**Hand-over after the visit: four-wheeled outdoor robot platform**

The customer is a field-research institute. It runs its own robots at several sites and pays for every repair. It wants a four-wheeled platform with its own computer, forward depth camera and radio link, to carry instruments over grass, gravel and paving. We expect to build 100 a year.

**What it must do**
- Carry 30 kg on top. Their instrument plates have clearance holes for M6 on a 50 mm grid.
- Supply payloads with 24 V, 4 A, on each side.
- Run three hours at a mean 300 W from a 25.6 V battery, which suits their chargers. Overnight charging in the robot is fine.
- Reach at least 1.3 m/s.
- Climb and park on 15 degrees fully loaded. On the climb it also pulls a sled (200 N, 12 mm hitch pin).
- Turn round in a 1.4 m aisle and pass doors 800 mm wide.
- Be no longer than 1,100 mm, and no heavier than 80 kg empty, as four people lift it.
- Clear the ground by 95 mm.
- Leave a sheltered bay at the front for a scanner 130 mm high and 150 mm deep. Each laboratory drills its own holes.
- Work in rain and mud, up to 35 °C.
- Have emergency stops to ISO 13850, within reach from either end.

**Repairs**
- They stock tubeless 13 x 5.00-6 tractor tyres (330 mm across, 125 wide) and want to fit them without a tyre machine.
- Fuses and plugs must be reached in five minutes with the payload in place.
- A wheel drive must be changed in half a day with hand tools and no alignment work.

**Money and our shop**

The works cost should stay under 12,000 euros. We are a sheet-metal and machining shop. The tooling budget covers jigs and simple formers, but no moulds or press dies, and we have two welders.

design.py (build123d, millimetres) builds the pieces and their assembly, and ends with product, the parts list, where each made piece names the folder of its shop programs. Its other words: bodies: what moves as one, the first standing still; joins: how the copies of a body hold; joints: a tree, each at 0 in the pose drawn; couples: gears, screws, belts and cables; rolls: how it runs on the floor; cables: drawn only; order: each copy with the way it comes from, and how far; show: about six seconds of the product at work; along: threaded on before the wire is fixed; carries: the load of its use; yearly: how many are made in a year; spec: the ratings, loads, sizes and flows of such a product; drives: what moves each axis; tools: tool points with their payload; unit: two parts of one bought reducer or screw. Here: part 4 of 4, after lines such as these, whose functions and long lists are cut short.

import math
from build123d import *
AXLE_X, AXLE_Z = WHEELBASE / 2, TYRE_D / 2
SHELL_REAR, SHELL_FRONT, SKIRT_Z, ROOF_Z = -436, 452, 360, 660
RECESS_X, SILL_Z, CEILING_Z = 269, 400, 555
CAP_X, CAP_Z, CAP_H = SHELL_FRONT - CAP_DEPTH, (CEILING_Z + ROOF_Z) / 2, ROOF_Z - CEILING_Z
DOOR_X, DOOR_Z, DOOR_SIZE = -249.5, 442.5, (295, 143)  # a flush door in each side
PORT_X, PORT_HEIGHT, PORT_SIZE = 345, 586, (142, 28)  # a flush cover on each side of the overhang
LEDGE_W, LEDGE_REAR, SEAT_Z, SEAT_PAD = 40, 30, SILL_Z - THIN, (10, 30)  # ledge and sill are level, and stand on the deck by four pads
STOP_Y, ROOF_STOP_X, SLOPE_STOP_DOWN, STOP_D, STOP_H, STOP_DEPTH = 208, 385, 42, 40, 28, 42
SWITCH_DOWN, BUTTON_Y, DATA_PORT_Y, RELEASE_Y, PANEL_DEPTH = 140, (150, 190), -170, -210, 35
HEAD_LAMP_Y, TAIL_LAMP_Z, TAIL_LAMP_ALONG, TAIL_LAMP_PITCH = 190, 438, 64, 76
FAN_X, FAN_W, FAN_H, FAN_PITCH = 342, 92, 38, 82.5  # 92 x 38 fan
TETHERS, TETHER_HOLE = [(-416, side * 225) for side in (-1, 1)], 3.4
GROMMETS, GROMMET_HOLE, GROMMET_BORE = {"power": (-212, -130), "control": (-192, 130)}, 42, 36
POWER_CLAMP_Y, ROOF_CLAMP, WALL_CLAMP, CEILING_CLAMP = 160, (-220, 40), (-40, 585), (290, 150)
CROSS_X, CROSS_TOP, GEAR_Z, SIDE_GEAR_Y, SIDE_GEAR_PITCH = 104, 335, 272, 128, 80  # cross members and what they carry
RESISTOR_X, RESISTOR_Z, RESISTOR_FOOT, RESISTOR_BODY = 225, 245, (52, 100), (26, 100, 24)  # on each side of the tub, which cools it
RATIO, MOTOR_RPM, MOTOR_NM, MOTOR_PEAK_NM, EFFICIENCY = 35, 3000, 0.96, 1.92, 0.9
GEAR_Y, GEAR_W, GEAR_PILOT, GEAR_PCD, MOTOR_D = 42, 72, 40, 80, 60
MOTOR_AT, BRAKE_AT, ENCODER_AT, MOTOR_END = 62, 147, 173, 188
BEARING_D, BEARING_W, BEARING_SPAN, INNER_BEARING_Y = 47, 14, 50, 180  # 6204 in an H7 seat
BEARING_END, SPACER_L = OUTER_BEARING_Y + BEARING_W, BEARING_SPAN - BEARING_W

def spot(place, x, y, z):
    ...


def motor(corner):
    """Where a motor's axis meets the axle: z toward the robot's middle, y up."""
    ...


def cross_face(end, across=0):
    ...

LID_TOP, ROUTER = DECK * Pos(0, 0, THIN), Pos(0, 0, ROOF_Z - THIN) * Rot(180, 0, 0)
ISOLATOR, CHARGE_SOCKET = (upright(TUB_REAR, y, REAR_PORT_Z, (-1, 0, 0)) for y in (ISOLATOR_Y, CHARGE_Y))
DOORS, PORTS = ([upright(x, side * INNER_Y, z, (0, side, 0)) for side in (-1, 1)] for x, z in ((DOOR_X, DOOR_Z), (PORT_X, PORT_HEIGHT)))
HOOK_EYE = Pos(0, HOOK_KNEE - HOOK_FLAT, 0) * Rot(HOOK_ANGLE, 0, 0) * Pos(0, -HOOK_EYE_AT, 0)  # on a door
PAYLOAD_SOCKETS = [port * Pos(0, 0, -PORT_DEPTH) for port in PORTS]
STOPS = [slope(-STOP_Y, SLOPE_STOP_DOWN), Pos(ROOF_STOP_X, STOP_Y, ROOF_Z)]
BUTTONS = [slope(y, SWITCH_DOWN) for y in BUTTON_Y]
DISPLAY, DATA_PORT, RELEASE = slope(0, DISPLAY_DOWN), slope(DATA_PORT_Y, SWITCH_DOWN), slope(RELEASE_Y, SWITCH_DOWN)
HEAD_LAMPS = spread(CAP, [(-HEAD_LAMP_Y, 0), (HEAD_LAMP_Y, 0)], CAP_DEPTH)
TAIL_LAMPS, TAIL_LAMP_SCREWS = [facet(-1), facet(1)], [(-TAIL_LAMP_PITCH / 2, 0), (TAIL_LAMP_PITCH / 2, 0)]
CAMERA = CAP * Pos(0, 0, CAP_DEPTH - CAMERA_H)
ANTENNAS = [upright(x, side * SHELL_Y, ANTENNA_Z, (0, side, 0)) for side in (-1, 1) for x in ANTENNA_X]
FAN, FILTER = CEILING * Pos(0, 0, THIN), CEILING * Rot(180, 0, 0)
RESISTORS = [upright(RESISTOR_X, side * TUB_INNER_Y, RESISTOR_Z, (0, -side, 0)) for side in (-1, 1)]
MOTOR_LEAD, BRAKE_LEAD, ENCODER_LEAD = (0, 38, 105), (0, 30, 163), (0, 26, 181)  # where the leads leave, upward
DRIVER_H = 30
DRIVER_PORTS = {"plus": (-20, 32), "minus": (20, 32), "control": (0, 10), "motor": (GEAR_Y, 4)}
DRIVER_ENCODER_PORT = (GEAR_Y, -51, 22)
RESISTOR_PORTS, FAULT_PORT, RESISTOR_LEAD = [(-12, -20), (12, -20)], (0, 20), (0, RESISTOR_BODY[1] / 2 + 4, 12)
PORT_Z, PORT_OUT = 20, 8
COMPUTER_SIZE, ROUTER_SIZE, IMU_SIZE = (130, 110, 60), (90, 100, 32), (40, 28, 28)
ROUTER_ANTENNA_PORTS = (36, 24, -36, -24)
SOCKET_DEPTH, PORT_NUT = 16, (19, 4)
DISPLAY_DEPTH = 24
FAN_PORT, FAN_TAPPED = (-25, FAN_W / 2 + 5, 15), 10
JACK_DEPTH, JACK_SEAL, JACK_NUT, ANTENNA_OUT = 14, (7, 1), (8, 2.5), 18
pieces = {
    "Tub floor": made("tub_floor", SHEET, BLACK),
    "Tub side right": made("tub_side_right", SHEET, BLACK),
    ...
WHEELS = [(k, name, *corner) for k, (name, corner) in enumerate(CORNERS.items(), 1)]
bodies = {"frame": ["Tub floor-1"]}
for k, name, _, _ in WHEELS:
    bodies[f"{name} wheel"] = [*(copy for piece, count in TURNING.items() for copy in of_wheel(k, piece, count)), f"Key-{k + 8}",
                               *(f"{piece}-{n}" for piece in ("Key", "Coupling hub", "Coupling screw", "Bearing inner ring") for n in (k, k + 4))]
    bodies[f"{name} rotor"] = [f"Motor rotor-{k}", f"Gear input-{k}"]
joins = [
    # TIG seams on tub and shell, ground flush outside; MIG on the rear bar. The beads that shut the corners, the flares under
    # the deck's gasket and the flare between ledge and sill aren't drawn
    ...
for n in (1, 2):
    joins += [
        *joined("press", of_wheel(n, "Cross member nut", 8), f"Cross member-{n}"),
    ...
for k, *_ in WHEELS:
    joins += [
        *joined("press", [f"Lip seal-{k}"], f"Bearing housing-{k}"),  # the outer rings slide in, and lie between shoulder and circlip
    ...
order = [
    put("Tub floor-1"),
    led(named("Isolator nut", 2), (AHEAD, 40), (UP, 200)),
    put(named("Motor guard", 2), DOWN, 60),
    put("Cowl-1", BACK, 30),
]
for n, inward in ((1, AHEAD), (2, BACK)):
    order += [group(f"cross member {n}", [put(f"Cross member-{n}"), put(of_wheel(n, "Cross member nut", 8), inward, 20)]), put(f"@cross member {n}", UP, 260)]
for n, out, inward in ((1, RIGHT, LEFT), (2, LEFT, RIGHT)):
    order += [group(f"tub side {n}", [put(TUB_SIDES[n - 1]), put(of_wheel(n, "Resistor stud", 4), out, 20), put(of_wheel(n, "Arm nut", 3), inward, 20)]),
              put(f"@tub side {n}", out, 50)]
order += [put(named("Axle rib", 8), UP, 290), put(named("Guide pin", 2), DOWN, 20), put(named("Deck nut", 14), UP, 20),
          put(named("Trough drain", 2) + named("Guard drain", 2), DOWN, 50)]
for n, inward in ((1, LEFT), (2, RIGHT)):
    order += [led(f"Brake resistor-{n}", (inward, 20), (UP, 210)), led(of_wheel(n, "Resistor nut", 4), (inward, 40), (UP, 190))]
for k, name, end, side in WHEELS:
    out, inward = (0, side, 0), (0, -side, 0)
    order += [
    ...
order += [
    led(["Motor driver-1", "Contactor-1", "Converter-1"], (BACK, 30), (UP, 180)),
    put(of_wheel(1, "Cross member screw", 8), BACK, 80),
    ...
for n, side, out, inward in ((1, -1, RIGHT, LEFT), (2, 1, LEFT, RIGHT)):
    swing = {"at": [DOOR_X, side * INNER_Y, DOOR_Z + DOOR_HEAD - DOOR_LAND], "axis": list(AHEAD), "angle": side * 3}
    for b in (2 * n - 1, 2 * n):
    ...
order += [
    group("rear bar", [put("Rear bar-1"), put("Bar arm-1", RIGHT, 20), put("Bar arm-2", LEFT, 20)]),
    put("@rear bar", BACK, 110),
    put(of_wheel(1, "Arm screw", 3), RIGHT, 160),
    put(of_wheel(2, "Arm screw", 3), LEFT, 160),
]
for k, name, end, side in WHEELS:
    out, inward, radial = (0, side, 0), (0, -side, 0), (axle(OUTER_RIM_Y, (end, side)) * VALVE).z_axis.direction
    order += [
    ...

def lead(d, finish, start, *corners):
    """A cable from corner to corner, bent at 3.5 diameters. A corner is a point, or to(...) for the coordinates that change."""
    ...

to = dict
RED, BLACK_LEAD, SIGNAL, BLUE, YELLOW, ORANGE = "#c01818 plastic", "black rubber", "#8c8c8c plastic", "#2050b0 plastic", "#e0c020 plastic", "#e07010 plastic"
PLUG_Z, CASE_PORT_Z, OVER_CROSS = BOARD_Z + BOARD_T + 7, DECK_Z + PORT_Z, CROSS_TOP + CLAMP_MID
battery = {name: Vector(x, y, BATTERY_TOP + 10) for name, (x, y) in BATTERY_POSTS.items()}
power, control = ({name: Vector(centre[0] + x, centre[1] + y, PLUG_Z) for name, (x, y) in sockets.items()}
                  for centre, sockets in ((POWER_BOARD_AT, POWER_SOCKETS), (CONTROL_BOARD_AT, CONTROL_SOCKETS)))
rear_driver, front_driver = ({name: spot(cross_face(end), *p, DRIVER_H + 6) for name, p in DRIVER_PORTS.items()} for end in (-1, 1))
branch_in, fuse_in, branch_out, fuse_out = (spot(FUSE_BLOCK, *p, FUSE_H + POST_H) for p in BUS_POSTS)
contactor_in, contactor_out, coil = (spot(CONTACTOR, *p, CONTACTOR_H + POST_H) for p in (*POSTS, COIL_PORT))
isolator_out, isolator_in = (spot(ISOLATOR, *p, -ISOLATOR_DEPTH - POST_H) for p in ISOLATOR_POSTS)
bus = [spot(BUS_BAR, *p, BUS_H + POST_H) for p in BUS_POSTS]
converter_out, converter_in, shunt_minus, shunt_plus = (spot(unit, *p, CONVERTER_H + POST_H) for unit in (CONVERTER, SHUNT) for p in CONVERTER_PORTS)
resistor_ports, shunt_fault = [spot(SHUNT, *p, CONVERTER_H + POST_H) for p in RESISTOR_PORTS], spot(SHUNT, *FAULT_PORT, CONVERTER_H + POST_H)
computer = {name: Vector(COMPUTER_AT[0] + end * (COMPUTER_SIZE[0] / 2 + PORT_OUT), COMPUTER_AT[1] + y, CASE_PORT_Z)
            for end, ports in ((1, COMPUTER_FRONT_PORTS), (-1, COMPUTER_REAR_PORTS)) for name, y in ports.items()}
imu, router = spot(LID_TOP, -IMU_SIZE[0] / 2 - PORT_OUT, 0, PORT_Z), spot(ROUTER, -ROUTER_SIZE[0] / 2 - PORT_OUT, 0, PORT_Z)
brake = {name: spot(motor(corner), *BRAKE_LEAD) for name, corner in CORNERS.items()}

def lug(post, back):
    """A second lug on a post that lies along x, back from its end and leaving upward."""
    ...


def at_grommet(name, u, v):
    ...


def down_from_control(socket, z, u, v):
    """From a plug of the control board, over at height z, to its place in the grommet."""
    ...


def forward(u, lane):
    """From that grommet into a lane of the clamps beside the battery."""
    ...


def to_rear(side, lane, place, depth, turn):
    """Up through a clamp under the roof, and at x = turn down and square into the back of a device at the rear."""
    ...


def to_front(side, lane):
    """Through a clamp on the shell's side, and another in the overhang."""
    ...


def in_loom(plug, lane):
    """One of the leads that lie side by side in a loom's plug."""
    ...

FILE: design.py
# Rails
#   25.6 V, 60 A and 100 A for seconds (the drivers' limit): battery - main fuse 80 A - isolator - contactor (16 mm2) - both drivers (10 mm2);
#   back by the bus bar.
#   25.6 V, 16 A: isolator - branch fuse 30 A - power board (4 mm2) - its power relay - fuses for the converter (7.5 A), the control
#   board (5 A) and each payload socket (5 A).
#   12 V, 10 A: converter - computer (40 W), which feeds the router (6 W) over Ethernet, and camera, display and inertial unit over USB.
#   5 V and 3.3 V, 0.2 A: made on the control board. Charge: socket - the battery's own fused charge port, 10 A.
# Each motor (15 A rated, 30 A peak, 3 x 2.5 mm2) and its encoder and Hall sensors go to one 30 A channel of their axle's driver.
# Power: the button pulls in the power relay and wakes the controller, which holds it until it has halted the computer. Off, nothing draws.
# Stop: each button has two contacts. The first loop feeds a latching relay on the control board, and through it the contactor's coil
# and all four brakes (0.25 A each); the second feeds both drivers' safe torque off. So a stop cuts the torque twice and drops the brakes
# by contacts alone, whatever the motors feed back. The latch takes only from the restart button, and only while the contactor's mirror
# contact shows it open. The drivers' link is charged through 15 ohms (1.7 A) before the contactor closes, and the controller reads it.
# Braking energy: when the battery refuses charge, or the contactor is open, the shunt regulator holds the drivers' link at 30 V with
# two resistors side by side: 27 A and 820 W for seconds, which is what the motors give back at rated torque and full speed, and 300 W
# for good into the tub's sides. 99 kg going down 15 degrees at full speed give 240 W. If a thermostat opens, the regulator's fault line
# tells the front driver, and the controller halts the robot on its brakes. The surge clamp starts at 33 V and holds 48 V; the fuses
# bear 58 V, and the control board's step-down module 72 V.
# Brake release: the button on the slope works only while it is held. Its change-over contact takes the first loop, behind the isolator
# and both stops, from the latch and gives it to the brakes. Letting go, either stop or the isolator drops them. With a flat battery
# the charger powers it.
# The control board also switches lamps and fan, reads the battery, and commands the drivers over CAN.
# Main leads are single cores, the others sheathed cables with all their cores. Lugs, plugs and in-line fuses aren't drawn
cables = [
    lead(7, RED, battery["plus"], to(z=360), at_grommet("power", 6, -11), to(z=468), to(x=fuse_in.X, y=fuse_in.Y), fuse_in),
    lead(7, RED, fuse_out, to(z=468), at_grommet("power", -6, 11), to(z=290), (-330, isolator_in.Y, isolator_in.Z), isolator_in),
    lead(7, RED, isolator_out, to(x=-320), to(y=contactor_in.Y, z=contactor_in.Z), contactor_in),
    lead(6, RED, contactor_out, to(x=-210), to(y=rear_driver["plus"].Y, z=rear_driver["plus"].Z), rear_driver["plus"]),
    lead(6, RED, lug(contactor_out, 6), to(z=OVER_CROSS), to(x=-135, y=POWER_CLAMP_Y - 11.5), to(x=195),
         to(y=front_driver["plus"].Y, z=front_driver["plus"].Z), front_driver["plus"]),
    lead(7, BLACK_LEAD, battery["minus"], to(z=362), to(x=175, y=bus[2].Y), to(z=bus[2].Z), bus[2]),
    lead(6, BLACK_LEAD, bus[0], to(x=175), to(y=front_driver["minus"].Y, z=front_driver["minus"].Z), front_driver["minus"]),
    lead(6, BLACK_LEAD, bus[3], to(x=170), to(y=POWER_CLAMP_Y - 5, z=OVER_CROSS), to(x=-235),
         to(y=rear_driver["minus"].Y, z=rear_driver["minus"].Z), rear_driver["minus"]),
    lead(4, RED, lug(front_driver["plus"], -3), to(z=330), to(x=170, y=shunt_plus.Y), to(z=shunt_plus.Z), shunt_plus),
    lead(4, BLACK_LEAD, lug(front_driver["minus"], -3), to(z=343), to(x=182, y=shunt_minus.Y), to(z=shunt_minus.Z), shunt_minus),
    *(lead(6, ORANGE, spot(resistor, *RESISTOR_LEAD), to(z=325), to(x=x, y=port.Y), to(z=port.Z), port)
      for resistor, port, x in zip(RESISTORS, resistor_ports, (190, RESISTOR_X))),
    lead(3, YELLOW, shunt_fault, to(x=160), to(y=-3.6, z=front_driver["control"].Z), to(x=front_driver["control"].X)),
    lead(6, BLACK_LEAD, spot(CHARGE_SOCKET, 0, 0, -PANEL_DEPTH), to(x=-360), to(z=364), to(x=battery["charge"].X, y=battery["charge"].Y), battery["charge"]),
    lead(5, RED, lug(isolator_out, -6), to(z=330), to(x=-280, y=GROMMETS["power"][1]), at_grommet("power", -11, 0), to(z=448), to(x=-195),
         to(x=branch_in.X, y=branch_in.Y), branch_in),
    lead(4, RED, branch_out, to(z=445), to(x=-185, y=-97), to(x=-235), to(x=power["supply"].X, y=power["supply"].Y + 3.6), to(z=PLUG_Z)),
    lead(4, BLACK_LEAD, battery["minus"] + Vector(-5, -4, 0), to(z=346), at_grommet("power", 12, 0), to(z=430),
         to(x=power["supply"].X, y=power["supply"].Y - 3.6), to(z=PLUG_Z)),
    lead(3, ORANGE, power["precharge"], to(z=422), at_grommet("power", 0.5, 0), to(z=338), to(y=rear_driver["plus"].Y),
         to(x=rear_driver["plus"].X + 3), lug(rear_driver["plus"], 3)),
    lead(4, ORANGE, power["converter"], to(z=442), to(x=-332, y=-174), to(x=-260), at_grommet("power", -5, -12), to(z=GEAR_Z), converter_in),
    lead(4, ORANGE, converter_out, at_grommet("power", 7, 12), to(z=CASE_PORT_Z), to(y=-79), to(x=-305), to(y=computer["power"].Y), computer["power"]),
    lead(5, ORANGE, power["control"], to(z=440), to(x=control["supply"].X, y=control["supply"].Y), control["supply"]),
    lead(4, YELLOW, *down_from_control("contactor", 457, 0, 0), to(z=322), to(y=coil.Y, z=300), to(z=coil.Z), coil),
    lead(4, BLUE, *down_from_control("rear driver", 433, 9, -9), to(z=326), to(x=-175, y=0), to(z=rear_driver["control"].Z), rear_driver["control"]),
    lead(4, BLUE, *down_from_control("front driver", 441, 9, 9), *forward(9, 1.5), to(x=208), to(y=0, z=front_driver["control"].Z), front_driver["control"]),
    lead(4, BLUE, *down_from_control("battery", 465, 9, 0), to(z=368), to(x=battery["data"].X, y=battery["data"].Y), battery["data"]),
    *(lead(3.5, BLACK_LEAD, *down_from_control(f"{name} brake", z, u, 9), *forward(u, lane), to(x=brake[name].X), to(z=low), to(y=brake[name].Y), brake[name])
      for name, z, u, lane, low in (("front right", 441, 0, 6.5, 228), ("front left", 449, -9, 11.5, 215))),
    *(lead(3.5, BLACK_LEAD, *down_from_control(f"{name} brake", z, u, -9), to(z=high), to(x=brake[name].X, y=y), to(z=245), to(y=brake[name].Y, z=215), brake[name])
      for name, z, u, high, y in (("rear left", 425, 0, 315, 60), ("rear right", 425, -9, 350, -60))),
    lead(3.5, SIGNAL, control["host"], to(z=440), to(y=computer["host"].Y), to(z=CASE_PORT_Z), computer["host"]),
    lead(3, SIGNAL, computer["imu"], to(x=-95), (-65, imu.Y, imu.Z), imu),
    lead(5, BLUE, computer["router"], to(x=-320), to(z=480), (-100, router.Y, 520), to(z=router.Z), router),
    lead(5, SIGNAL, computer["display"], to(x=-320), to(z=500), *to_rear(-1, 1, DISPLAY, DISPLAY_DEPTH, -255)),
    lead(5, BLUE, computer["data"], to(x=-320), to(z=500), *to_rear(-1, -1, DATA_PORT, PANEL_DEPTH, -255)),
    lead(4, YELLOW, control["release"], to(z=485), (-165, -40, 540), *to_rear(-1, 0, RELEASE, PANEL_DEPTH, -270)),
    *(lead(4, finish, in_loom(control["rear loom"], lane), to(z=470), to(y=80 + 5 * lane), *to_rear(1, lane, device, depth, turn))
      for lane, (finish, device, depth, turn) in enumerate((
          (YELLOW, STOPS[0], STOP_DEPTH, -244), (SIGNAL, TAIL_LAMPS[0], 8, -280), (SIGNAL, BUTTONS[0], PANEL_DEPTH, -272),
          (SIGNAL, BUTTONS[1], PANEL_DEPTH, -258), (SIGNAL, TAIL_LAMPS[1], 8, -244)), -2)),
    *(lead(4, finish, in_loom(control["front loom"], -lane - 0.5), to(z=520 + 5 * lane), *to_front(1, lane), *ends) for lane, (finish, *ends) in enumerate((
        (SIGNAL, to(x=FAN_X + FAN_PORT[0]), spot(FAN, *FAN_PORT)),
        (SIGNAL, to(x=315), (378, 90, CAP_Z), to(y=-HEAD_LAMP_Y), spot(HEAD_LAMPS[0], 0, 0, -PANEL_DEPTH)),
        (SIGNAL, to(x=345), (397, HEAD_LAMP_Y, 575), to(z=CAP_Z), spot(HEAD_LAMPS[1], 0, 0, -PANEL_DEPTH)),
        (YELLOW, to(x=335), to(x=ROOF_STOP_X, y=STOP_Y), spot(STOPS[1], 0, 0, -STOP_DEPTH))), -2)),
    lead(4, SIGNAL, computer["camera"], to(x=-320), to(z=475), *to_front(-1, 0), to(x=330), (398, -70, CAP_Z), to(y=0), spot(CAMERA, 0, 0, -8)),
    *(lead(5, ORANGE, in_loom(power["payload"], side), to(z=z), *to_front(side, 2.15), to(x=315), (PORT_X, side * 195, PORT_HEIGHT), spot(socket, 0, 0, -SOCKET_DEPTH))
      for side, z, socket in zip((-1, 1), (555, 500), PAYLOAD_SOCKETS)),
    *(lead(3, BLACK_LEAD, spot(ROUTER, ROUTER_SIZE[0] / 2 + PORT_OUT, y, PORT_Z), to(x=75), to(x=110, z=628), to(x=190),
           spot(jack, 0, 0, -JACK_DEPTH - out), spot(jack, 0, 0, -JACK_DEPTH)) for y, jack, out in zip(ROUTER_ANTENNA_PORTS, ANTENNAS, (35, 55, 50, 90))),
]
for _, _, end, side in WHEELS:
    can, driver = motor((end, side)), cross_face(end)
    phases = spot(driver, end * side * GEAR_Y, DRIVER_PORTS["motor"][1], DRIVER_H + 6)
    feedback = spot(driver, end * side * GEAR_Y, *DRIVER_ENCODER_PORT[1:])
    cables += [lead(8, ORANGE, spot(can, *MOTOR_LEAD), to(z=phases.Z), phases),
               lead(4, SIGNAL, spot(can, *ENCODER_LEAD), to(z=198), feedback - Vector(0, 0, 7), feedback)]
# A nylon tether keeps each open door with the robot. The knots behind the hook's tail and under the ledge aren't drawn
for side, door, (x, y) in zip((-1, 1), DOORS, TETHERS):
    eye = door * HOOK_EYE
    cables.append(lead(2, BLACK_LEAD, eye.position, spot(eye, 0, 0, -20), (DOOR_X - 50, side * 238, SILL_Z + 3), (x + 25, y, SILL_Z + 22), to(x=x), to(z=SEAT_Z)))

product = {
    "name": "X100 four-wheeled outdoor robot platform",
    "yearly": 100,
    "pieces": pieces,
    "bodies": bodies,
    "joins": joins,
    "joints": [
        *({"name": f"{name} wheel", "type": "hinge", "on": "frame", "moves": f"{name} wheel",
           "at": [end * AXLE_X, side * (INNER_BEARING_Y + BEARING_END) / 2, AXLE_Z], "axis": [0, 1, 0]} for _, name, end, side in WHEELS),
        *({"name": f"{name} rotor", "type": "hinge", "on": "frame", "moves": f"{name} rotor",
           "at": [end * (AXLE_X - (MOTOR_AT + BRAKE_AT) / 2), side * GEAR_Y, AXLE_Z], "axis": [1, 0, 0]} for _, name, end, side in WHEELS)],
    "couples": [{"follows": f"{name} rotor", "drive": f"{name} wheel", "ratio": -end * side * RATIO, "between": [f"Gear input-{k}", f"Gear output-{k}"], "unit": True}
                for k, name, end, side in WHEELS],
    "drives": [{"joint": f"{name} wheel", "by": [f"Motor stator-{k}", f"Motor rotor-{k}"], "rated": round(MOTOR_NM * RATIO * EFFICIENCY),
                "peak": round(MOTOR_PEAK_NM * RATIO * EFFICIENCY), "speed": round(MOTOR_RPM * 6 / RATIO), "brake": True} for k, name, _, _ in WHEELS],
    "rolls": {"along": [1, 0, 0], "wheels": [[f"{name} wheel", f"Tyre-{k}"] for k, name, _, _ in WHEELS]},
    "tools": [{"on": "Roof-1", "at": [0, 0, ROOF_Z], "payload_kg": 30}],
    "carries": [{"on": ["Roof-1"], "newtons": 300}],
    "cables": cables,
    "order": order,
    "show": [{"move": {"roll": 900}, "seconds": 2}, {"light": True, "seconds": 0.5}, {"move": {"roll": -400}, "seconds": 2.5}, {"move": {"roll": 0}, "seconds": 1}],
    "spec": {"size": [992, 692, 691], "grams": 69000, "volts": 25.6, "watts": 300, "run_hours": 3},
}
